We sell automation parts online to small machine builders and want a compact air cylinder of our own for clamping, lifting and pressing, with a rod that can't turn.
Customers fit it themselves from a data sheet, and a unit that arrives damaged or doesn't fit comes back at our cost.

1. Work: a 50 mm stroke, driven by air both ways. At 5 bar it must push up 32 kg, carried on the customer's own guide, with no more than half of its theoretical thrust. It must also press with 439 N at 5 bar.
2. Speed: 500 mm/s with 1.9 kg and 127 mm/s with 32 kg. The cylinder itself stops these loads at both ends, which is 0.26 J on every stroke.
3. Rod: no more than 1 degree of turn each way under 0.44 N m, and 11 N sideways on its end when fully out.
4. Air and surroundings: filtered air to 10 bar, proof pressure 15 bar, -10 to 60 °C.
5. Room: 60 x 65 mm across, 110 mm long with the rod in, 550 g at most.
6. Fit: M5 screws on a 40 mm square, from either end, heads sunk. G1/8 fittings with 5.5 mm studs. Tools held by an M8 screw that enters the rod by 13 mm. Standard 4 mm round magnetic position switches, slid in along the outside.
7. Shipping: sent singly in a small carton, it must survive a 1 m drop.
8. Repair: customers change the seals with hand tools.
9. Volume and price: 10,000 a year, at a middle price. The maker is a metal machining shop. It can pay for a few simple tools but no casting dies, and it assembles by hand at a bench.

## Design

**Thrust, and the blow at the stops**

The lift sets the bore. 32 kg weighs 314 N, and half the thrust must carry it, so I need 628 N at 5 bar, or 1,256 mm² of piston. A 40 mm bore has 1,257 mm². The next standard size down, 32 mm, gives 402 N and would lift 20 kg by the same rule. At 10 bar the 40 mm piston pushes with 1,257 N. It pulls with 1,066 N, because the rod takes 191 mm² of its area.

The stops are the harder load. At 0.26 J against metal, with a stiffness that I put at 60 to 170 kN/mm, the force is √(2 × 0.26 J × k), or 5.6 to 9.4 kN. I size for 10 kN, eight times the air's own thrust, and for 11.3 kN at the collar, where that thrust comes on top. Air cushions would soften this, but with bare metal stops the cylinder is already 96.5 mm long with the rod in. A spear of even 10 mm at each end would make that 116.5 mm, and the limit is 110. So at the front the piston meets metal, and the pieces behind it are shaped for the blow.

At the rear a metal stop won't do. With a rigid load and mounting, I estimate that the root of the circlip groove is safe from fatigue only to 0.11 to 0.19 J, and if it breaks, the air can throw the end plate out. Read at its lowest, as 0.11 J against 60 kN/mm, that is 3.6 kN. So a polyurethane ring of 90 Shore A takes the blow there. It is cut from 6 mm sheet, 25 mm across with an 11 mm hole, and makes the retracted length 102.5 mm. I put its stiffness at 2 to 5 kN/mm. The force is then P + √(P² + 2 × 0.26 J × k), where P is the air's pull and the weight of a sinking 32 kg load: 847 N at 5 bar and 1,380 N at 10 bar. That gives 2.2 to 2.7 kN at 5 bar and 3.1 to 3.5 kN at 10 bar.

**Keeping the rod from turning**

One way is a fixed pin beside the rod, running through the piston. A 6 mm pin takes 28 mm² from the piston, which leaves 614 N at 5 bar, and it needs a sliding seal of its own. Outside guide rods add bushes and a yoke for a torque of only 0.44 N m. I choose two flats along the rod: 16 mm nominal diameter, 14 mm over the flats. The price is a rod seal of the same shape, which needs its own rubber mould.

The rod is C45, turned, milled, ground and hard chromed. It is drawn at 15.9 and 13.9 mm, and chrome brings the play in the guide bush down to 0.06 mm. A flat is 7.7 mm wide, so the roll is 0.03/3.86, or 0.45 degrees each way. The bush is oil-filled sintered bronze, 7 mm long. A powder press makes its flatted hole and two outside keys in one stroke, which pays at 10,000 a year.

The bush is pressed into an aluminium collar, and its keys carry the torque there. An M4 dog-point set screw carries it on into the body. At about 16.7 mm from the axis, 0.44 N m is only 26 N on the dog. The dog's slot is 3.1 mm long for a 2.5 mm dog, so no thrust reaches the screw. Thrust goes through the collar's 39 mm flange into a shoulder of the body. The shoulder's bearing ring, 36 to 39 mm across, has 177 mm², so 11.3 kN gives 64 MPa.

**A body with one open end**

The mounting screws claim the four corners, where a tube with tie rods would want its rods. An extruded aluminium profile gives me corners, port rib and switch grooves from one die. Aluminium also lets the switches sense the magnet. Open at both ends, the profile would need a second circlip and lip, 4.25 mm against a plain 2 mm front wall, and each front blow would land on that groove. So I close the front and put collar, piston and end plate in from the rear. Bore and collar seat are then cut in one chucking and share an axis. The profile carries only a small pilot hole, to leave the front wall standing, so well over 200 g of every body becomes chips.

The section is 52 mm square over the lobes, with side faces 48 mm apart. A side wall of 4 mm can't hold a G1/8 thread, so a rib 15 mm wide stands up to 31 mm from the axis and gives 7 mm of thread. Two 4.2 mm switch grooves run along each side. They leave 2.4 mm to the bore and 1.8 mm to the reliefs where the air enters. There 15 bar gives 1.5 × 20.6/1.81, or 17 MPa. The counterbores are 11 mm across and 7 mm deep, which sinks an M5 head with its washer. They leave only 0.5 mm of wall on the outside.

Each port feeds the end of its chamber through a 2.8 mm hole. The piston has 204 times the hole's area. Choked air with a flow factor of 0.65 then allows 343 × 0.58 × 0.65/204, about 630 mm/s.

**Piston, end plate and seals**

The piston is turned 6061, 16.55 mm long, and screwed against the rod's shoulder with an M10 x 1.25 thread and thread locker. Its lands run greased in the hard-anodised bore. It carries a bought waisted seal that works both ways and a slit rubber-ferrite magnet ring. A pad on the front face keeps 0.5 mm open at the stop, so that air reaches the face and the piston starts. At the rear the buffer keeps more open, and a 3 mm slot through it lets the air into its middle. At the front stop the load pulls on the rod's 8 mm neck: 10 kN over 50 mm² is 199 MPa, so the neck's roots have a 1 mm radius.

The end plate is turned 6061, 5.5 mm thick, and rests on a DIN 472 circlip. The buffer is glued into a shallow dish in its face. A threaded cover would need several millimetres of thread and a special key; the circlip needs pliers. Proof pressure puts 1.9 kN on the circlip. I estimate that the 2.5 mm lip behind it bears 17 kN once. Only 0.66 mm is left between the circlip groove and the switch grooves, but that spot is outside the O-ring and sees no air.

The rod seal is a nitrile U-cup, lips toward the pressure, with a wiping edge outside. The static seals are 1.5 mm nitrile O-rings. Cones at the bore's entry and at the collar's seat lead the seals in. The set screw's hole lies outboard of the collar's O-ring, so no seal crosses it.

**Bench and repair**

Bush and rod seal go into the collar, and the O-ring goes onto it. The collar goes in from the rear on a mandrel of the rod's shape, which sets the flats square while the set screw is tightened. Rod and piston follow, then the end plate with its glued buffer, and the circlip. For new seals, the customer takes out the circlip and pushes plate and piston out with a long M8 screw in the rod. Then the set screw is undone and the collar drawn out with a hook, which catches a notch in the bush. When the collar goes back, the rod itself serves as the mandrel. The piston seal crosses the rear relief on its way out and must be renewed. There is no cable in the cylinder; valve, hoses, flow controls and switches are the customer's.

**Check against the brief**

- Stroke: 50.2 mm between stops as drawn. Whether the 0.2 mm covers the tolerances, the buffer sheet's above all, must be worked out. At rest, 1,380 N presses the buffer in by up to about 0.7 mm, and the rod goes in that much further.
- Lift and press: met when pushing. 314 N is half of 628 N, with nothing to spare, and 439 N is 70%, which leaves 189 N for friction, usually about 60 N. Lifting rod and piston takes another 1.6 N, out of the other half. Pulling, half of 533 N lifts only 27 kg.
- Speed: 630 mm/s by estimate; to be tested with real fittings.
- Stops at 0.26 J: to be tested at both ends. The rear is the weak spot. At 10 bar the buffer keeps the blow to 3.5 kN, against the 3.6 kN that the circlip groove bears by my lowest estimate, and if the groove breaks, the air can throw the end plate out. Before release, a life test must decide, cold and warm, and the customer's flow controls must keep to the limit. Should the groove fail, a thicker buffer has 7.5 mm of room. In front, the neck's fatigue has yet to be calculated, with notch and preload.
- Turn: met when new, to be tested over its life. 0.45 degrees in the bush and 0.17 at the dog make 0.62. Should the bush slip in its press fit, its keys add 0.24, which makes 0.86 and leaves only about 0.01 mm a side for wear and the flats' tolerances. The customer must hold the rod by its flats when tightening a tool, since that torque exceeds 0.44 N m.
- Side load: met. 11 N at the tip puts 56 N on the bush, about 1 MPa on a flat, and 45 N on the piston's rear land. At 500 mm/s the bush sees 0.5 MPa·m/s, of about 1.8 that oil-filled bronze takes; the land's wear is for the life test.
- 10 bar, and 15 bar proof: met by calculation, with 17 MPa in the wall, which yields at about 170, and 1.9 kN on a lip that bears 17; each unit is to be tested.
- -10 to 60 °C: met by the nitrile (-30 to 100 °C) and polyurethane (-30 to 80 °C); a grease for this range is still to be chosen.
- Room: met, 52 x 57 mm of 60 x 65, and 102.5 mm long of 110.
- Mass: met. I aimed at 429 g; the pieces add up to about 484 g, of 550 g.
- Screws, fittings and tool thread: met, with 5.5 mm holes on the 40 mm square, 7 mm of G1/8 and 15 mm of M8 thread. The switches fit their grooves; that the magnet works them through the wall is to be tested.
- Drop: to be tested. It ships with the rod in, and the carton must protect the 0.5 mm walls at the corners.
- Seal change: met for all but one, with pliers, a 2 mm key, an M8 screw and a hook. For the O-ring between rod and piston, a face spanner must also undo the locked thread, which may need heat. That stays open until a locker is found that yields to hand tools but not to the blows.
- Volume: one extrusion die, one powder tool and one rubber mould, so no casting die. Machining and bench times for 40 units a working day aren't worked out yet.
- Price: not costed, which must be done before release.

design.py (build123d, millimetres) builds the pieces and their assembly, and ends with product, the parts list, where each made piece names the folder of its shop programs. Its other words: bodies: what moves as one, the first standing still; joins: how the copies of a body hold; joints: a tree, each at 0 in the pose drawn; flexible: thin and springy; stops: copies that meet at the end of a range; order: each copy with the way it comes from, and how far; show: about six seconds of the product at work; stands: false if it is held, hung or bolted down; mounted: what a wall, door or bench holds; yearly: how many are made in a year; spec: the ratings, loads, sizes and flows of such a product; drives: what moves each axis; tools: tool points with their payload; tolerances: datums, sizes and fits that matter, by piece.

FILE: design.py
"""Compact double-acting air cylinder with a non-rotating rod: bore 40, stroke 50, with piston magnet.

Each piece but the set screw has the cylinder's axis as its z, with the rod end toward +z (toward -z for the end plate) and the ports toward -x.
The body is closed in front. Collar, piston and end plate go in from the rear, and one circlip holds them.
To change the seals: take the circlip out with pliers, push plate and piston out by the rod, undo the set screw and hook the collar out.
"""
import math

from build123d import *


BORE = 40
STROKE = 50
BUFFER_T = 6  # between piston and end plate
LENGTH = 39.5 + BUFFER_T + STROKE
TRAVEL = STROKE + 0.2
ROD_STANDS_OUT = 7  # when drawn in by the nominal stroke
EDGE = 0.3  # lead-in of seats and spigots
LEAD = 1.2  # length of the cones that seals and the bush pass
FLARE = 0.5  # a side: these cones open wider than the seals that enter them
DRILL_POINT = 0.3  # height of a 118 degree point, in diameters

# Extruded section
SQUARE = 52
SIDES = 48
CORNER_R = 5
LOBE_TOP = 17  # from the middle of a side to where the lobe's flat begins
LOBE_FOOT = 14
BLEND_R = 0.5
RIB_W = 15
RIB_TOP = SQUARE / 2 + 5
GROOVE_D = 4.2
GROOVE_MOUTH = 2.8
GROOVE_PITCH = 22
GROOVE_AT = 21.9  # from the axis

# Mounting: four M5 socket screws, from either end
BOLT_PITCH = 40
BOLT_HOLE = 5.5  # ISO 273 medium
CBORE_D = 11
CBORE_DEPTH = 7

PORT_D = 9.728
PORT_PITCH = 0.907
PORT_CORE = 8.7
PORT_THREAD = 7  # with the tap's lead, for studs to ISO 16030 that are 5.5 long
PORT_DEPTH = 8.4
PORTS_Z = (-11, 8 - LENGTH)
FEED_D = 2.8  # chokes at about 630 mm/s of the piston
FEED_SHIFT = 2.8  # inward from the port's centre, to clear collar and end plate
FEEDS_Z = (PORTS_Z[0] - FEED_SHIFT, PORTS_Z[1] + FEED_SHIFT)

# The feeds open into reliefs of the bore: the piston seal passes the rear one untouched, and the hone runs out in the front one
RELIEF_D = 41.2
RELIEF_W = FEED_D + 0.2
RELIEF_FLANK = 0.6  # toward the end plate, whose O-ring needs the land there

# O-rings: nitrile, squeezed by a fifth
CORD = 1.5
GLAND_DEPTH = 1.2
GLAND_W = 2
TUBE_GASKET_ID = 37.5
COLLAR_GASKET_ID = 32.5

# Rod
ROD_D = 16
ROD_FLATS = 14
ROD_PLAY = 0.1  # 0.06 after chroming, which lets the rod roll 0.45 degrees each way
ROD_CHAMFER = 0.4  # the rod seal goes on over this edge, so it is not left sharp
END_THREAD = 8  # M8 to ISO 261
END_PITCH = 1.25
END_USABLE = 13
END_DEPTH = END_USABLE + 2  # with the tap's lead
END_CORE = 6.8
END_DRILLED = 17
NECK_D = 8  # thread relief that carries the piston gasket
NECK_L = 2.5
NECK_R = 1  # the blow at the front stop pulls on this root
SPIGOT_D = 10  # M10 x 1.25
SPIGOT_PITCH = 1.25
SPIGOT_L = 11
SPIGOT_CHAMFER = 1

# Front wall of the body: the rod's hole is round at its mouth
FRONT_WALL = 2
WALL_CLEAR = 0.4  # a side, over the rod's nominal section: the hole is set from the extruded skin and must not touch the rod
MOUTH_DEPTH = 1  # behind this the hole follows the flats, so that the rod seal is backed all round

# Rod seal: a U-cup of the rod's shape with a wiping edge at its heel, at its free size
SEAL_D = 22
SEAL_L = 4.5
SEAL_ROOM = SEAL_L + 0.3  # from the front wall to the bush
SEAL_HEEL = 2.4
SEAL_RIM = 1.2  # the wider part of the heel, with two lugs that clock the seal
SEAL_TIGHT = 0.1  # a side, of the heel in the collar
SEAL_LIP_AT = 4
SEAL_SQUEEZE = 0.4  # of each lip
SEAL_WIPER = 0.15  # the wiping edge grips by this, and the waist behind it stands off by as much
SEAL_LIP_ROOT = 1
SEAL_LIP_TIP = 0.8

# Guide bush: oil-filled, with a hole of the rod's shape, pressed to a shoulder in the collar
BUSH_D = 24
BUSH_L = 7
BUSH_AT = FRONT_WALL + SEAL_ROOM  # under the front face
BUSH_SUNK = 0.2  # under the collar's stop face, so that the piston never strikes it
BUSH_TIGHT = 0.04  # it goes in on a mandrel that keeps the hole's size
BUSH_BAND = 0.02  # each way, on the outside as sized: only the press fit keeps the bush from following the rod in
BUSH_LAND = 0.2  # flat at the foot of each pressed chamfer
HOOK_W = 4  # notches in its front face, for the hook that draws the collar out
HOOK_DEPTH = 1
HOOK_DRAFT = 10

# Keyways in the collar: two take the bush's keys, which carry the rod's torque, and two the seal's lugs
KEY_W = 3
KEY_SPAN = BUSH_D + KEY_W
KEY_PLAY = 0.1

# Collar: it carries rod seal and guide bush; air and piston press its flange on a shoulder of the body
COLLAR_D = 35
SEAT_PLAY = 0.1  # on the diameter, before anodising
COLLAR_AT = FRONT_WALL + 0.2  # under the front face; it stands clear of the wall
COLLAR_END = BUSH_AT + BUSH_L + BUSH_SUNK
COLLAR_L = COLLAR_END - COLLAR_AT
COLLAR_FLANGE_D = 39
COLLAR_FLANGE = 3
COLLAR_ROOT_R = 0.5  # the blow at the front stop bends the flange about this root
COLLAR_GLAND_AT = 5.2  # from its own front; the O-ring stops short of the set screw's hole

# Set screw ISO 4028 M4 x 8, opposite the ports: its dog passes the rod's torque from collar to body
SCREW_D = 4
SCREW_PITCH = 0.7
SCREW_L = 8
DOG_D = 2.5
DOG_L = 2
SCREW_KEY = 2
SCREW_SOCKET = 2.5
SCREW_Z = -4.7
SCREW_TOP = SIDES / 2
LOCATOR_FLOOR = SCREW_TOP - SCREW_L  # from the axis; the dog is tightened on it with 0.7 N m
LOCATOR_W = DOG_D + 0.1
LOCATOR_L = DOG_D + 0.6  # along the axis, so that no thrust reaches the screw

# Circlip DIN 472 41 x 1.75 as seated, and its groove
RING_BORE = 41
RING_T = 1.75
RING_BACK = 4  # width opposite the gap
RING_TAPER = 1  # offset of its inner edge
RING_LUG = 5.9
RING_EYE_D = 2.5
RING_EYE_ANGLE = 24  # each side of the gap
RING_GROOVE_D = 43.5
RING_GROOVE_W = 1.85
RECESS = 2.5  # the lip behind the circlip bears about 17 kN; proof pressure gives 1.9

# Entry of the bore: a 25 degree cone that leads the seals in and stops the end plate
ENTRY_D = 41.4
ENTRY_L = 1.5
ENTRY_LAND = 1  # a step in the cone that centres the end plate's rim
ENTRY_AT = RECESS + RING_GROOVE_W  # from the rear face

# End plate, as the air presses it on the circlip
PLATE_AT = RECESS + RING_T
PLATE_T = 5.5
PLATE_GLAND_AT = ENTRY_LAND + ENTRY_L  # the blow at the rear stop bends the rim behind the O-ring over the circlip
PLATE_RIM = ENTRY_LAND + 0.35  # leaves 0.3 of end play to the entry, so that the circlip always finds its groove
PLATE_CONE = ENTRY_L * (RING_BORE - BORE) / (ENTRY_D - BORE)  # length of its seat on the entry
DISH_D = 28  # its floor carries the buffer
DISH_DEPTH = 1

# Rear buffer: polyurethane of 90 Shore A, glued into the dish; it spares the circlip's groove
BUFFER_D = 25
BUFFER_BORE = 11
BUFFER_SLOT = 3  # lets the air into its middle when the piston starts

# Piston: its lands run greased in the hard-anodised bore, without a wear band
PISTON_PLAY = 0.12
PISTON_D = BORE - PISTON_PLAY
PISTON_L = LENGTH - TRAVEL - COLLAR_END - PLATE_T + DISH_DEPTH - PLATE_AT - BUFFER_T
PISTON_CHAMFER = 0.5
PAD_D = 30  # stop pads let the air reach the piston's faces at the ends of the stroke
PAD_H = 0.5
REAR_PAD_D = 26  # it meets the buffer well inside the plate's rim, so that the plate springs and spares the circlip's groove
REAR_PAD_H = PAD_H + DISH_DEPTH
SOCKET_L = 2.5  # centres the rod
PIN_HOLE_D = 3  # for a face spanner
PIN_HOLE_DEPTH = 4
PIN_HOLE_PITCH = 20
ROD_L = ROD_STANDS_OUT + STROKE + COLLAR_END + SOCKET_L  # to the shoulder

# Magnet: rubber-bonded ferrite, slit so that it opens over the piston
MAGNET_OD = 39
MAGNET_ID = 31
MAGNET_W = 4
MAGNET_SLIT = 0.5
MAGNET_AT = 2  # from the piston's front to its groove
MAGNET_GROOVE_W = 4.1

# Piston seal: waisted, double acting, at its free size
PACKING_ID = 31.8  # it grips the root of its groove
PACKING_H = 4.5
PACKING_W = 2.8
PACKING_WAIST = 0.3
PACKING_AT = 7.6  # from the piston's front; the land behind the groove keeps to the bore when the rod is in
PACKING_GROOVE_W = 3.3
PACKING_GROOVE_D = 32  # the seal is 41 across on this root, and the bore squeezes it by 11%


def half_section(*points):
    """A face to revolve about z, through (radius, z) points."""
    with BuildSketch(Plane.XZ) as sketch:
        with BuildLine():
            Polyline(*points, close=True)
        make_face()
    return sketch.sketch


def groove(inner_d, outer_d, top, width):
    """The section of a square groove from z = top downward."""
    return half_section((inner_d / 2, top), (outer_d / 2, top), (outer_d / 2, top - width), (inner_d / 2, top - width))


def rod_section(grown=0.0, z=0.0):
    """The rod's round with its two flats, grown all round."""
    with BuildSketch(Plane.XY.offset(z)) as sketch:
        Circle(ROD_D / 2 + grown)
        Rectangle(ROD_FLATS + 2 * grown, 2 * ROD_D, mode=Mode.INTERSECT)
    return sketch.sketch


def body_section():
    """The outside of the extrusion: corner lobes, port rib and switch grooves."""
    with BuildSketch() as sketch:
        RectangleRounded(SQUARE, SQUARE, CORNER_R)
        with PolarLocations(0, 4):
            Polygon((SIDES / 2, -LOBE_FOOT), (SQUARE / 2, -LOBE_TOP), (SQUARE / 2, LOBE_TOP), (SIDES / 2, LOBE_FOOT),
                    align=None, mode=Mode.SUBTRACT)
        Rectangle(RIB_TOP, RIB_W, align=(Align.MAX, Align.CENTER))
        creases = (LOBE_FOOT, LOBE_TOP, RIB_W / 2)
        fillet([v for v in sketch.vertices() if round(min(abs(v.X), abs(v.Y)), 2) in creases], BLEND_R)
        with PolarLocations(GROOVE_AT, 4), GridLocations(0, GROOVE_PITCH, 1, 2):
            Rectangle(GROOVE_D, GROOVE_MOUTH, align=(Align.MIN, Align.CENTER), mode=Mode.SUBTRACT)
            Circle(GROOVE_D / 2, mode=Mode.SUBTRACT)
    return sketch.sketch


def bore_profile(bore_d=BORE):
    """The body's inside as (radius, z) points, from the rear face to the front wall."""
    bore, mouth, relief, seat = bore_d / 2, RING_BORE / 2, RELIEF_D / 2, COLLAR_D / 2
    (front, rear), half = FEEDS_Z, RELIEF_W / 2
    entry, shoulder = ENTRY_AT - LENGTH, COLLAR_FLANGE - COLLAR_END
    land = entry + ENTRY_L - PLATE_CONE
    return [
        # Mouth and entry cone
        (mouth + FLARE, -LENGTH), (mouth, LEAD - LENGTH), (mouth, RECESS - LENGTH),
        (ENTRY_D / 2, entry), (mouth, land), (mouth, land + ENTRY_LAND), (bore, land + ENTRY_LAND + PLATE_CONE),
        # Reliefs at the rear and front feeds
        (bore, rear - half - RELIEF_FLANK), (relief, rear - half), (relief, rear + half), (bore, rear + half + LEAD),
        (bore, front - half - LEAD), (relief, front - half), (relief, shoulder),
        # Shoulder and seat for the collar
        (seat + FLARE, shoulder), (seat, shoulder + LEAD), (seat, -FRONT_WALL)]


def make_body():
    with BuildPart() as body:
        extrude(body_section(), LENGTH, dir=(0, 0, -1))
        # Bore and circlip groove
        revolve(half_section((0, -LENGTH), *bore_profile(), (0, -FRONT_WALL)), Axis.Z, mode=Mode.SUBTRACT)
        revolve(groove(BORE, RING_GROOVE_D, ENTRY_AT - LENGTH, RING_GROOVE_W), Axis.Z, mode=Mode.SUBTRACT)
        # Hole for the rod
        extrude(rod_section(WALL_CLEAR), FRONT_WALL, dir=(0, 0, -1), mode=Mode.SUBTRACT)
        Hole(ROD_D / 2 + WALL_CLEAR, MOUTH_DEPTH)
        # Mounting holes
        for end in (Plane.XY, Plane((0, 0, -LENGTH), z_dir=(0, 0, -1))):
            with Locations(end), GridLocations(BOLT_PITCH, BOLT_PITCH, 2, 2):
                CounterBoreHole(BOLT_HOLE / 2, CBORE_D / 2, CBORE_DEPTH)
        # Ports and their feed holes
        for port_z, feed_z in zip(PORTS_Z, FEEDS_Z):
            with Locations(Plane((-RIB_TOP, 0, port_z), z_dir=(-1, 0, 0))):
                CounterBoreHole(PORT_CORE / 2, PORT_D / 2, PORT_THREAD, PORT_DEPTH)
            with Locations(Plane((-RIB_TOP, 0, feed_z), z_dir=(-1, 0, 0))):
                Hole(FEED_D / 2, RIB_TOP)
        # Thread for the set screw
        with Locations(Plane((SIDES / 2, 0, SCREW_Z), z_dir=(1, 0, 0))):
            Hole(SCREW_D / 2, SCREW_L)
    return body.part


def make_collar():
    r, flange, seal, bush = (COLLAR_D - SEAT_PLAY) / 2, COLLAR_FLANGE_D / 2, SEAL_D / 2, BUSH_D / 2
    shoulder, bush_stop = COLLAR_FLANGE - COLLAR_L, COLLAR_AT - BUSH_AT
    with BuildPart() as collar:
        revolve(half_section(
            (seal + FLARE, 0), (r - EDGE, 0), (r, -EDGE), (r, shoulder),
            (flange, shoulder), (flange, EDGE - COLLAR_L), (flange - EDGE, -COLLAR_L),
            (bush + EDGE, -COLLAR_L), (bush, LEAD - COLLAR_L), (bush, bush_stop),
            (seal, bush_stop), (seal, -SEAL_RIM - LEAD), (seal + FLARE, -SEAL_RIM)), Axis.Z)
        fillet(collar.edges().filter_by(GeomType.CIRCLE).sort_by_distance((r, 0, shoulder))[0], COLLAR_ROOT_R)
        revolve(groove(COLLAR_D - 2 * GLAND_DEPTH, COLLAR_D, -COLLAR_GLAND_AT, GLAND_W), Axis.Z, mode=Mode.SUBTRACT)
        # Keyways for the bush, and notches for the seal's lugs
        with BuildSketch(Plane.XY.offset(bush_stop)):
            SlotOverall(KEY_SPAN, KEY_W)
        extrude(amount=-COLLAR_L, mode=Mode.SUBTRACT)
        with BuildSketch():
            SlotOverall(KEY_SPAN, KEY_W, rotation=90)
        extrude(amount=-SEAL_RIM, mode=Mode.SUBTRACT)
        # Slot for the set screw's dog
        with BuildSketch(Plane.YZ.offset(LOCATOR_FLOOR)), Locations((0, SCREW_Z + COLLAR_AT)):
            SlotOverall(LOCATOR_L, LOCATOR_W, rotation=90)
        extrude(amount=DOG_L, mode=Mode.SUBTRACT)
    return collar.part


def make_end_plate():
    rim, spigot = (RING_BORE - SEAT_PLAY) / 2, (BORE - SEAT_PLAY) / 2
    with BuildPart() as plate:
        revolve(half_section(
            (0, 0), (rim, 0), (rim, -PLATE_RIM), (spigot, -PLATE_RIM - PLATE_CONE),
            (spigot, EDGE - PLATE_T), (spigot - EDGE, -PLATE_T), (0, -PLATE_T)), Axis.Z)
        revolve(groove(BORE - 2 * GLAND_DEPTH, BORE, -PLATE_GLAND_AT, GLAND_W), Axis.Z, mode=Mode.SUBTRACT)
        # Dish for the buffer
        with Locations(Plane((0, 0, -PLATE_T), z_dir=(0, 0, -1))):
            Hole(DISH_D / 2, DISH_DEPTH)
    return plate.part


def make_rod():
    r, spigot = (ROD_D - ROD_PLAY) / 2, SPIGOT_D / 2
    tail = -ROD_L - NECK_L - SPIGOT_L
    with BuildPart() as rod:
        revolve(half_section(
            (0, 0), (r, 0), (r, ROD_CHAMFER - ROD_L), (r - ROD_CHAMFER, -ROD_L), (spigot, -ROD_L),
            (spigot, tail + SPIGOT_CHAMFER), (spigot - SPIGOT_CHAMFER, tail), (0, tail)), Axis.Z)
        # Neck with round roots
        with BuildSketch(Plane.XZ), Locations((NECK_D / 2, -ROD_L)):
            RectangleRounded(NECK_D, NECK_L, NECK_R, align=(Align.MIN, Align.MAX))
        revolve(axis=Axis.Z, mode=Mode.SUBTRACT)
        # The two flats
        Box(ROD_FLATS - ROD_PLAY, 2 * ROD_D, -tail, align=(Align.CENTER, Align.CENTER, Align.MAX), mode=Mode.INTERSECT)
        chamfer(rod.faces().sort_by(Axis.Z)[-1].edges(), ROD_CHAMFER)
        # Tapped hole for the tool
        revolve(half_section(
            (0, 0), (END_THREAD / 2, 0), (END_THREAD / 2, -END_DEPTH), (END_CORE / 2, -END_DEPTH),
            (END_CORE / 2, -END_DRILLED), (0, -END_DRILLED - DRILL_POINT * END_CORE)), Axis.Z, mode=Mode.SUBTRACT)
    return rod.part


def make_piston():
    r, pad, rear_pad = PISTON_D / 2, PAD_D / 2, REAR_PAD_D / 2
    c, back = PISTON_CHAMFER, REAR_PAD_H - PISTON_L
    gland = NECK_D / 2 + GLAND_DEPTH
    with BuildPart() as piston:
        revolve(half_section(
            (0, 0), (pad, 0), (pad, -PAD_H), (r - c, -PAD_H), (r, -PAD_H - c),
            (r, back + c), (r - c, back), (rear_pad, back), (rear_pad, -PISTON_L), (0, -PISTON_L)), Axis.Z)
        revolve(groove(MAGNET_ID, BORE, -MAGNET_AT, MAGNET_GROOVE_W), Axis.Z, mode=Mode.SUBTRACT)
        revolve(groove(PACKING_GROOVE_D, BORE, -PACKING_AT, PACKING_GROOVE_W), Axis.Z, mode=Mode.SUBTRACT)
        # Socket for the rod, gasket seat and thread
        revolve(half_section(
            (0, 0), (ROD_D / 2 + EDGE, 0), (ROD_D / 2, -EDGE), (ROD_D / 2, -SOCKET_L),
            (gland + EDGE, -SOCKET_L), (gland, -SOCKET_L - 2 * EDGE), (gland, -SOCKET_L - NECK_L),
            (SPIGOT_D / 2, -SOCKET_L - NECK_L), (SPIGOT_D / 2, -PISTON_L), (0, -PISTON_L)), Axis.Z, mode=Mode.SUBTRACT)
        with Locations(Plane((0, 0, -PISTON_L), x_dir=(1, 0, 0), z_dir=(0, 0, -1))), GridLocations(PIN_HOLE_PITCH, 0, 2, 1):
            Hole(PIN_HOLE_D / 2, PIN_HOLE_DEPTH)
    return piston.part


def make_guide_bush():
    r = (BUSH_D + BUSH_TIGHT) / 2
    land, face = r - BUSH_LAND, r - BUSH_LAND - EDGE
    with BuildPart() as bush:
        revolve(half_section(
            (0, 0), (face, 0), (land, -EDGE), (r, -EDGE),
            (r, EDGE - BUSH_L), (land, EDGE - BUSH_L), (face, -BUSH_L), (0, -BUSH_L)), Axis.Z)
        # Keys
        with BuildSketch(Plane.XY.offset(-EDGE)):
            SlotOverall(KEY_SPAN - KEY_PLAY, KEY_W - KEY_PLAY)
        extrude(amount=2 * EDGE - BUSH_L)
        # Hole, with a lead-in at each end
        extrude(rod_section(), BUSH_L, dir=(0, 0, -1), mode=Mode.SUBTRACT)
        for mouth, foot in ((0, -EDGE), (-BUSH_L, EDGE - BUSH_L)):
            loft([rod_section(BUSH_LAND + EDGE, mouth), rod_section(BUSH_LAND, foot)], ruled=True, mode=Mode.SUBTRACT)
        # Notches for the hook
        with BuildSketch(Plane.XZ):
            Trapezoid(HOOK_W, HOOK_DEPTH, 90 - HOOK_DRAFT, rotation=180, align=(Align.CENTER, Align.MIN))
        extrude(amount=BUSH_D, both=True, mode=Mode.SUBTRACT)
    return bush.part


def make_rod_seal():
    r = SEAL_D / 2
    heel, rim = r + SEAL_TIGHT, r + SEAL_TIGHT + FLARE
    with BuildPart() as seal:
        # Heel and outer lip
        revolve(half_section(
            (0, 0), (rim, 0), (rim, -SEAL_RIM), (heel, -SEAL_HEEL), (r + SEAL_SQUEEZE, -SEAL_LIP_AT), (r, -SEAL_L),
            (r - SEAL_LIP_TIP, -SEAL_L), (r - SEAL_LIP_ROOT, -SEAL_HEEL), (0, -SEAL_HEEL)), Axis.Z)
        # Lugs
        with BuildSketch():
            SlotOverall(KEY_SPAN, KEY_W, rotation=90)
        extrude(amount=-SEAL_RIM)
        # Inner lip
        loft([rod_section(SEAL_LIP_ROOT, -SEAL_HEEL), rod_section(SEAL_LIP_TIP, -SEAL_L)], ruled=True)
        # Opening: wiping edge, grease waist, sealing edge and lead-in
        loft([rod_section(-SEAL_WIPER), rod_section(SEAL_WIPER, -SEAL_HEEL / 2),
              rod_section(-SEAL_SQUEEZE, -SEAL_LIP_AT), rod_section(0, -SEAL_L)], ruled=True, mode=Mode.SUBTRACT)
    return seal.part


def make_piston_seal():
    with BuildPart() as seal:
        with BuildSketch(Plane.XZ), Locations(((PACKING_ID + PACKING_H) / 2, 0)):
            SlotOverall(PACKING_H, PACKING_W)
            with GridLocations(0, 2 * (PACKING_W - PACKING_WAIST), 1, 2):
                Circle(PACKING_W / 2, mode=Mode.SUBTRACT)
        revolve(axis=Axis.Z)
    return seal.part


def make_magnet():
    with BuildPart() as magnet:
        with BuildSketch():
            Circle(MAGNET_OD / 2)
            Circle(MAGNET_ID / 2, mode=Mode.SUBTRACT)
            Rectangle(MAGNET_OD, MAGNET_SLIT, align=(Align.MIN, Align.CENTER), mode=Mode.SUBTRACT)
        extrude(amount=MAGNET_W / 2, both=True)
    return magnet.part


def make_buffer():
    with BuildPart() as buffer:
        with BuildSketch():
            Circle(BUFFER_D / 2)
            Circle(BUFFER_BORE / 2, mode=Mode.SUBTRACT)
            Rectangle(BUFFER_D, BUFFER_SLOT, align=(Align.MIN, Align.CENTER), mode=Mode.SUBTRACT)
        extrude(amount=BUFFER_T)
    return buffer.part


def make_retaining_ring():
    r = RING_GROOVE_D / 2
    eyes = dict(count=2, start_angle=-RING_EYE_ANGLE, angular_range=2 * RING_EYE_ANGLE, endpoint=True)
    gap = r * math.tan(math.radians(RING_EYE_ANGLE))
    with BuildPart() as ring:
        with BuildSketch():
            Circle(r)
            with Locations((RING_TAPER, 0)):
                Circle(r - RING_BACK + RING_TAPER, mode=Mode.SUBTRACT)
            Polygon((0, 0), (r, -gap), (r, gap), align=None, mode=Mode.SUBTRACT)
            # Lugs with eyes for the pliers
            with PolarLocations(r - RING_LUG / 2, **eyes):
                Circle(RING_LUG / 2)
                Rectangle(RING_LUG, RING_LUG, align=(Align.MIN, Align.CENTER))
                Circle(RING_EYE_D / 2, mode=Mode.SUBTRACT)
            Circle(r, mode=Mode.INTERSECT)
        extrude(amount=RING_T)
    return ring.part


def o_ring(inner_d):
    with BuildPart() as ring:
        Torus((inner_d + CORD) / 2, CORD / 2)
    return ring.part


def make_tube_gasket():
    return o_ring(TUBE_GASKET_ID)


def make_collar_gasket():
    return o_ring(COLLAR_GASKET_ID)


def make_piston_gasket():
    return o_ring(NECK_D)


def make_set_screw():
    r, dog, thread_end = SCREW_D / 2, DOG_D / 2, DOG_L - SCREW_L
    with BuildPart() as screw:
        revolve(half_section(
            (0, 0), (r - EDGE, 0), (r, -EDGE), (r, thread_end + EDGE), (r - EDGE, thread_end),
            (dog, thread_end), (dog, -SCREW_L), (0, -SCREW_L)), Axis.Z)
        chamfer(screw.edges().filter_by(GeomType.CIRCLE).sort_by(Axis.Z)[0], EDGE / 2)
        with BuildSketch():
            RegularPolygon(SCREW_KEY / 2, 6, major_radius=False)
        extrude(amount=-SCREW_SOCKET, mode=Mode.SUBTRACT)
    return screw.part


# The cylinder lies on two lobes with its rod out along +x and its ports toward -y; the front face is x = 0.
AXIS_Z = SQUARE / 2
TIP_X = ROD_STANDS_OUT + STROKE
PISTON_X = -COLLAR_END
PLATE_X = PLATE_AT - LENGTH

# Ratings
RATED_BAR = 5
MOST_BAR = 10
PROOF_BAR = 15
STATIC_SHARE = 0.7  # of the thrust, for clamping and pressing
SIDE_LOAD = 11  # N on the unguided rod end
THRUST_PER_BAR = math.pi * BORE ** 2 / 4 / 10  # N
# The guide is rated for 0.44 N m; the rod is held by its flats while a tool is screwed on.

# Top speed and full payload don't hold together: the stops are rated by the energy that arrives.
# The user's flow controls keep to it; a load with more energy is stopped by outside shock absorbers.
STOP_JOULES = 0.26  # in front a blow of 6 to 10 kN; the rod neck bears 21, the collar shoulder 37. The buffer keeps the rear blow to 3.5
TOP_SPEED = 500  # mm/s
PAYLOAD = 32  # kg
MOVING_MASS = 0.16  # kg of rod and piston
SPEED_WITH_PAYLOAD = int(1000 * math.sqrt(2 * STOP_JOULES / (PAYLOAD + MOVING_MASS)))  # 127 mm/s
PAYLOAD_AT_TOP_SPEED = round(2 * STOP_JOULES / (TOP_SPEED / 1000) ** 2 - MOVING_MASS, 1)  # 1.9 kg


def on_axis(x):
    return Plane((x, 0, AXIS_Z), x_dir=(0, 1, 0), z_dir=(1, 0, 0)).location


if __name__ == "__main__":
    assembly = Compound(children=[
        on_axis(0) * make_body(),  # Body-1
        on_axis(PLATE_X) * Rot(180, 0, 0) * make_end_plate(),  # End plate-1
        on_axis(PLATE_X + PLATE_T - DISH_DEPTH) * make_buffer(),  # Buffer-1
        on_axis(PLATE_X + PLATE_GLAND_AT + GLAND_W / 2) * make_tube_gasket(),  # Tube gasket-1
        on_axis(RECESS - LENGTH) * make_retaining_ring(),  # Retaining ring-1
        on_axis(-COLLAR_AT) * make_collar(),  # Collar-1
        on_axis(-COLLAR_AT - COLLAR_GLAND_AT - GLAND_W / 2) * make_collar_gasket(),  # Collar gasket-1
        on_axis(-FRONT_WALL) * make_rod_seal(),  # Rod seal-1
        on_axis(-BUSH_AT) * make_guide_bush(),  # Guide bush-1
        on_axis(SCREW_Z) * Pos(SCREW_TOP, 0, 0) * Rot(0, 90, 0) * make_set_screw(),  # Set screw-1
        on_axis(TIP_X) * make_rod(),  # Rod-1
        on_axis(PISTON_X) * make_piston(),  # Piston-1
        on_axis(PISTON_X - SOCKET_L - NECK_L / 2) * make_piston_gasket(),  # Piston gasket-1
        on_axis(PISTON_X - MAGNET_AT - MAGNET_GROOVE_W / 2) * make_magnet(),  # Magnet-1
        on_axis(PISTON_X - PACKING_AT - PACKING_GROOVE_W / 2) * make_piston_seal(),  # Piston seal-1
    ])

FRONT, REAR = [1, 0, 0], [-1, 0, 0]
TOOL_POINT = [TIP_X, 0, AXIS_Z]

product = {
    "name": "Compact non-rotating pneumatic cylinder, bore 40, stroke 50",
    "yearly": 10000,
    "pieces": {
        "Body": {"folder": "body", "material": "aluminium 6063-T6", "finish": "anodised aluminium", "threads": [
            {"male": False, "d": SCREW_D, "pitch": SCREW_PITCH, "from": [SIDES / 2, 0, SCREW_Z], "to": [COLLAR_D / 2, 0, SCREW_Z]},
            *({"male": False, "d": PORT_D, "pitch": PORT_PITCH, "from": [-RIB_TOP, 0, z], "to": [PORT_THREAD - RIB_TOP, 0, z]}
              for z in PORTS_Z)]},
        "End plate": {"folder": "end_plate", "material": "aluminium 6061-T6", "finish": "aluminium"},
        "Collar": {"folder": "collar", "material": "aluminium 6061-T6", "finish": "anodised aluminium"},
        "Guide bush": {"folder": "guide_bush", "material": "sintered bronze", "finish": "bronze"},
        "Rod seal": {"folder": "rod_seal", "material": "rubber NBR", "finish": "black rubber"},
        "Rod": {"folder": "rod", "material": "steel C45", "finish": "chrome", "threads": [
            {"male": True, "d": SPIGOT_D, "pitch": SPIGOT_PITCH,
             "from": [0, 0, -ROD_L - NECK_L], "to": [0, 0, -ROD_L - NECK_L - SPIGOT_L]},
            {"male": False, "d": END_THREAD, "pitch": END_PITCH, "from": [0, 0, 0], "to": [0, 0, -END_DEPTH]}]},
        "Piston": {"folder": "piston", "material": "aluminium 6061-T6", "finish": "aluminium", "threads": [
            {"male": False, "d": SPIGOT_D, "pitch": SPIGOT_PITCH, "from": [0, 0, -SOCKET_L - NECK_L], "to": [0, 0, -PISTON_L]}]},
        "Piston seal": {"bought": "pneumatic piston seal 40 x 32 x 2.8, waisted, NBR 70", "material": "rubber NBR",
                        "finish": "black rubber", "grams": 1.5},
        # The magnet is ferrite powder in a nitrile binder
        "Magnet": {"bought": "rubber-bonded ferrite magnet ring 39 x 31 x 4, slit, axially magnetised",
                   "material": "rubber NBR", "finish": "dark brown rubber", "grams": 6.3},
        "Buffer": {"bought": f"polyurethane buffer ring {BUFFER_D} x {BUFFER_BORE} x {BUFFER_T}, 90 Shore A, slotted, cut from sheet",
                   "material": "rubber PU", "finish": "black rubber", "grams": 2.7},
        "Tube gasket": {"bought": f"ORING {TUBE_GASKET_ID}x{CORD}", "material": "rubber NBR"},
        "Collar gasket": {"bought": f"ORING {COLLAR_GASKET_ID}x{CORD}", "material": "rubber NBR"},
        "Piston gasket": {"bought": f"ORING {NECK_D}x{CORD}", "material": "rubber NBR"},
        "Retaining ring": {"bought": f"internal circlip DIN 472 {RING_BORE} x {RING_T}, phosphated", "material": "spring steel",
                           "finish": "blackened steel", "grams": 5.3, "flexible": True},
        "Set screw": {"bought": f"dog point set screw ISO4028 M{SCREW_D}x{SCREW_L}, nickel plated", "material": "alloy steel 42CrMo4",
                      "finish": "nickel", "grams": 0.5, "threads": [
            {"male": True, "d": SCREW_D, "pitch": SCREW_PITCH, "from": [0, 0, 0], "to": [0, 0, DOG_L - SCREW_L]}]},
    },
    "bodies": {"barrel": ["Body-1"], "rod": ["Rod-1", "Piston-1", "Piston gasket-1", "Magnet-1", "Piston seal-1"]},
    # Pliers close the circlip, and it springs out into its groove.
    # The glue is anaerobic thread locker, of a removable grade on the screw; the buffer has a toughened instant glue
    "joins": [["Guide bush-1", "Collar-1", "press"], ["Rod seal-1", "Collar-1", "press"], ["Retaining ring-1", "Body-1", "snap"],
              ["Piston-1", "Rod-1", "glue"], ["Set screw-1", "Body-1", "glue"],
              ["Buffer-1", "End plate-1", "glue"]],
    "tolerances": {"Guide bush": {"features": [
        {"at": [0, (BUSH_D + BUSH_TIGHT) / 2, -BUSH_L / 2], "size": [-BUSH_BAND, BUSH_BAND]}]}},
    "joints": [{"name": "stroke", "type": "slide", "on": "barrel", "moves": "rod",
                "at": [-BUSH_AT - BUSH_L / 2, 0, AXIS_Z], "axis": FRONT, "range": [-TRAVEL, 0]}],
    "stops": [{"joint": "stroke", "at": 0, "between": ["Piston-1", "Collar-1"]},
              {"joint": "stroke", "at": -TRAVEL, "between": ["Piston-1", "Buffer-1"]}],
    # The only supply is air from an outside 5/2 valve: the rear port extends the rod, the front port retracts it.
    # Hoses, fittings and position switches are sold apart, so there is no cable or board.
    # The ratings are the theoretical push at 5 and 10 bar; the pull is 533 and 1066 N
    "drives": [{"joint": "stroke", "by": ["Body-1", "Piston-1"], "rated": int(RATED_BAR * THRUST_PER_BAR),
                "peak": int(MOST_BAR * THRUST_PER_BAR), "speed": TOP_SPEED, "stop_joules": STOP_JOULES, "brake": False}],
    # The payload takes half of the rated thrust when lifted; it rides on the user's guide and doesn't hang on the rod
    "tools": [{"on": "Rod-1", "at": TOOL_POINT, "payload_kg": PAYLOAD,
               "speed_with_payload": SPEED_WITH_PAYLOAD, "payload_kg_at_top_speed": PAYLOAD_AT_TOP_SPEED}],
    "order": [
        {"put": ["Body-1"]},
        {"group": "rod guide", "steps": [
            {"put": ["Collar-1"]},
            {"put": ["Guide bush-1"], "from": REAR, "travel": 15},
            {"put": ["Rod seal-1"], "from": FRONT, "travel": 10},
            {"put": ["Collar gasket-1"], "from": FRONT, "travel": 15}]},
        # It goes in on a mandrel of the rod's shape, whose flats are set square to the body
        {"put": ["@rod guide"], "from": REAR, "travel": 100},
        {"put": ["Set screw-1"], "from": [0, 1, 0], "travel": 15},
        {"group": "piston and rod", "steps": [
            {"put": ["Rod-1"]},
            {"put": ["Piston gasket-1"], "from": REAR, "travel": 20},
            {"put": ["Piston-1"], "from": REAR, "travel": 25},
            {"put": ["Magnet-1"], "from": REAR, "travel": 25},
            {"put": ["Piston seal-1"], "from": REAR, "travel": 15}]},
        {"put": ["@piston and rod"], "from": REAR, "travel": 160},
        {"group": "closure", "steps": [
            {"put": ["End plate-1"]},
            {"put": ["Buffer-1"], "from": FRONT, "travel": 10},
            {"put": ["Tube gasket-1"], "from": FRONT, "travel": 10}]},
        {"put": ["@closure"], "from": REAR, "travel": 20},
        {"put": ["Retaining ring-1"], "from": REAR, "travel": 15},
    ],
    "show": [{"move": {"stroke": -TRAVEL}, "seconds": 1.5}, {"move": {"stroke": 0}, "seconds": 1.5},
             {"move": {"stroke": -TRAVEL}, "seconds": 0.8}, {"move": {"stroke": -TRAVEL}, "seconds": 0.6},
             {"move": {"stroke": 0}, "seconds": 0.8}, {"move": {"stroke": 0}, "seconds": 0.8}],
    "stands": False,
    "mounted": ["Body-1"],
    "spec": {
        "size": [LENGTH + TIP_X, SQUARE / 2 + RIB_TOP, SQUARE],
        "grams": 484,
        "mates": [["Body-1", "G1/8"], ["Body-1", f"holes {BOLT_PITCH}"], ["Rod-1", "M8"]],
        "work": [{"drive": "stroke", "by": "fluid", "out": "stroke", "travel": STROKE,
                  "newtons": int(STATIC_SHARE * RATED_BAR * THRUST_PER_BAR), "rated": int(RATED_BAR * THRUST_PER_BAR)}],
        "loads": [{"in": "Body-1", "bar": PROOF_BAR},
                  {"on": "Rod-1", "newtons": int(MOST_BAR * THRUST_PER_BAR), "way": REAR, "at": TOOL_POINT},
                  {"on": "Rod-1", "newtons": int(MOST_BAR * THRUST_PER_BAR), "way": FRONT, "at": TOOL_POINT},
                  {"on": "Rod-1", "newtons": SIDE_LOAD, "way": [0, 0, -1], "at": TOOL_POINT}],
        "flows": [{"of": "air", "bar": MOST_BAR, "in": [port_x, 1 - RIB_TOP, AXIS_Z],
                   "out": [chamber_x, 0, AXIS_Z + (BORE + ROD_D) / 4], "open": {"stroke": stroke}}
                  for port_x, chamber_x, stroke in ((PORTS_Z[0], -LENGTH / 4, -TRAVEL), (PORTS_Z[1], -3 * LENGTH / 4, 0))],
    },
}
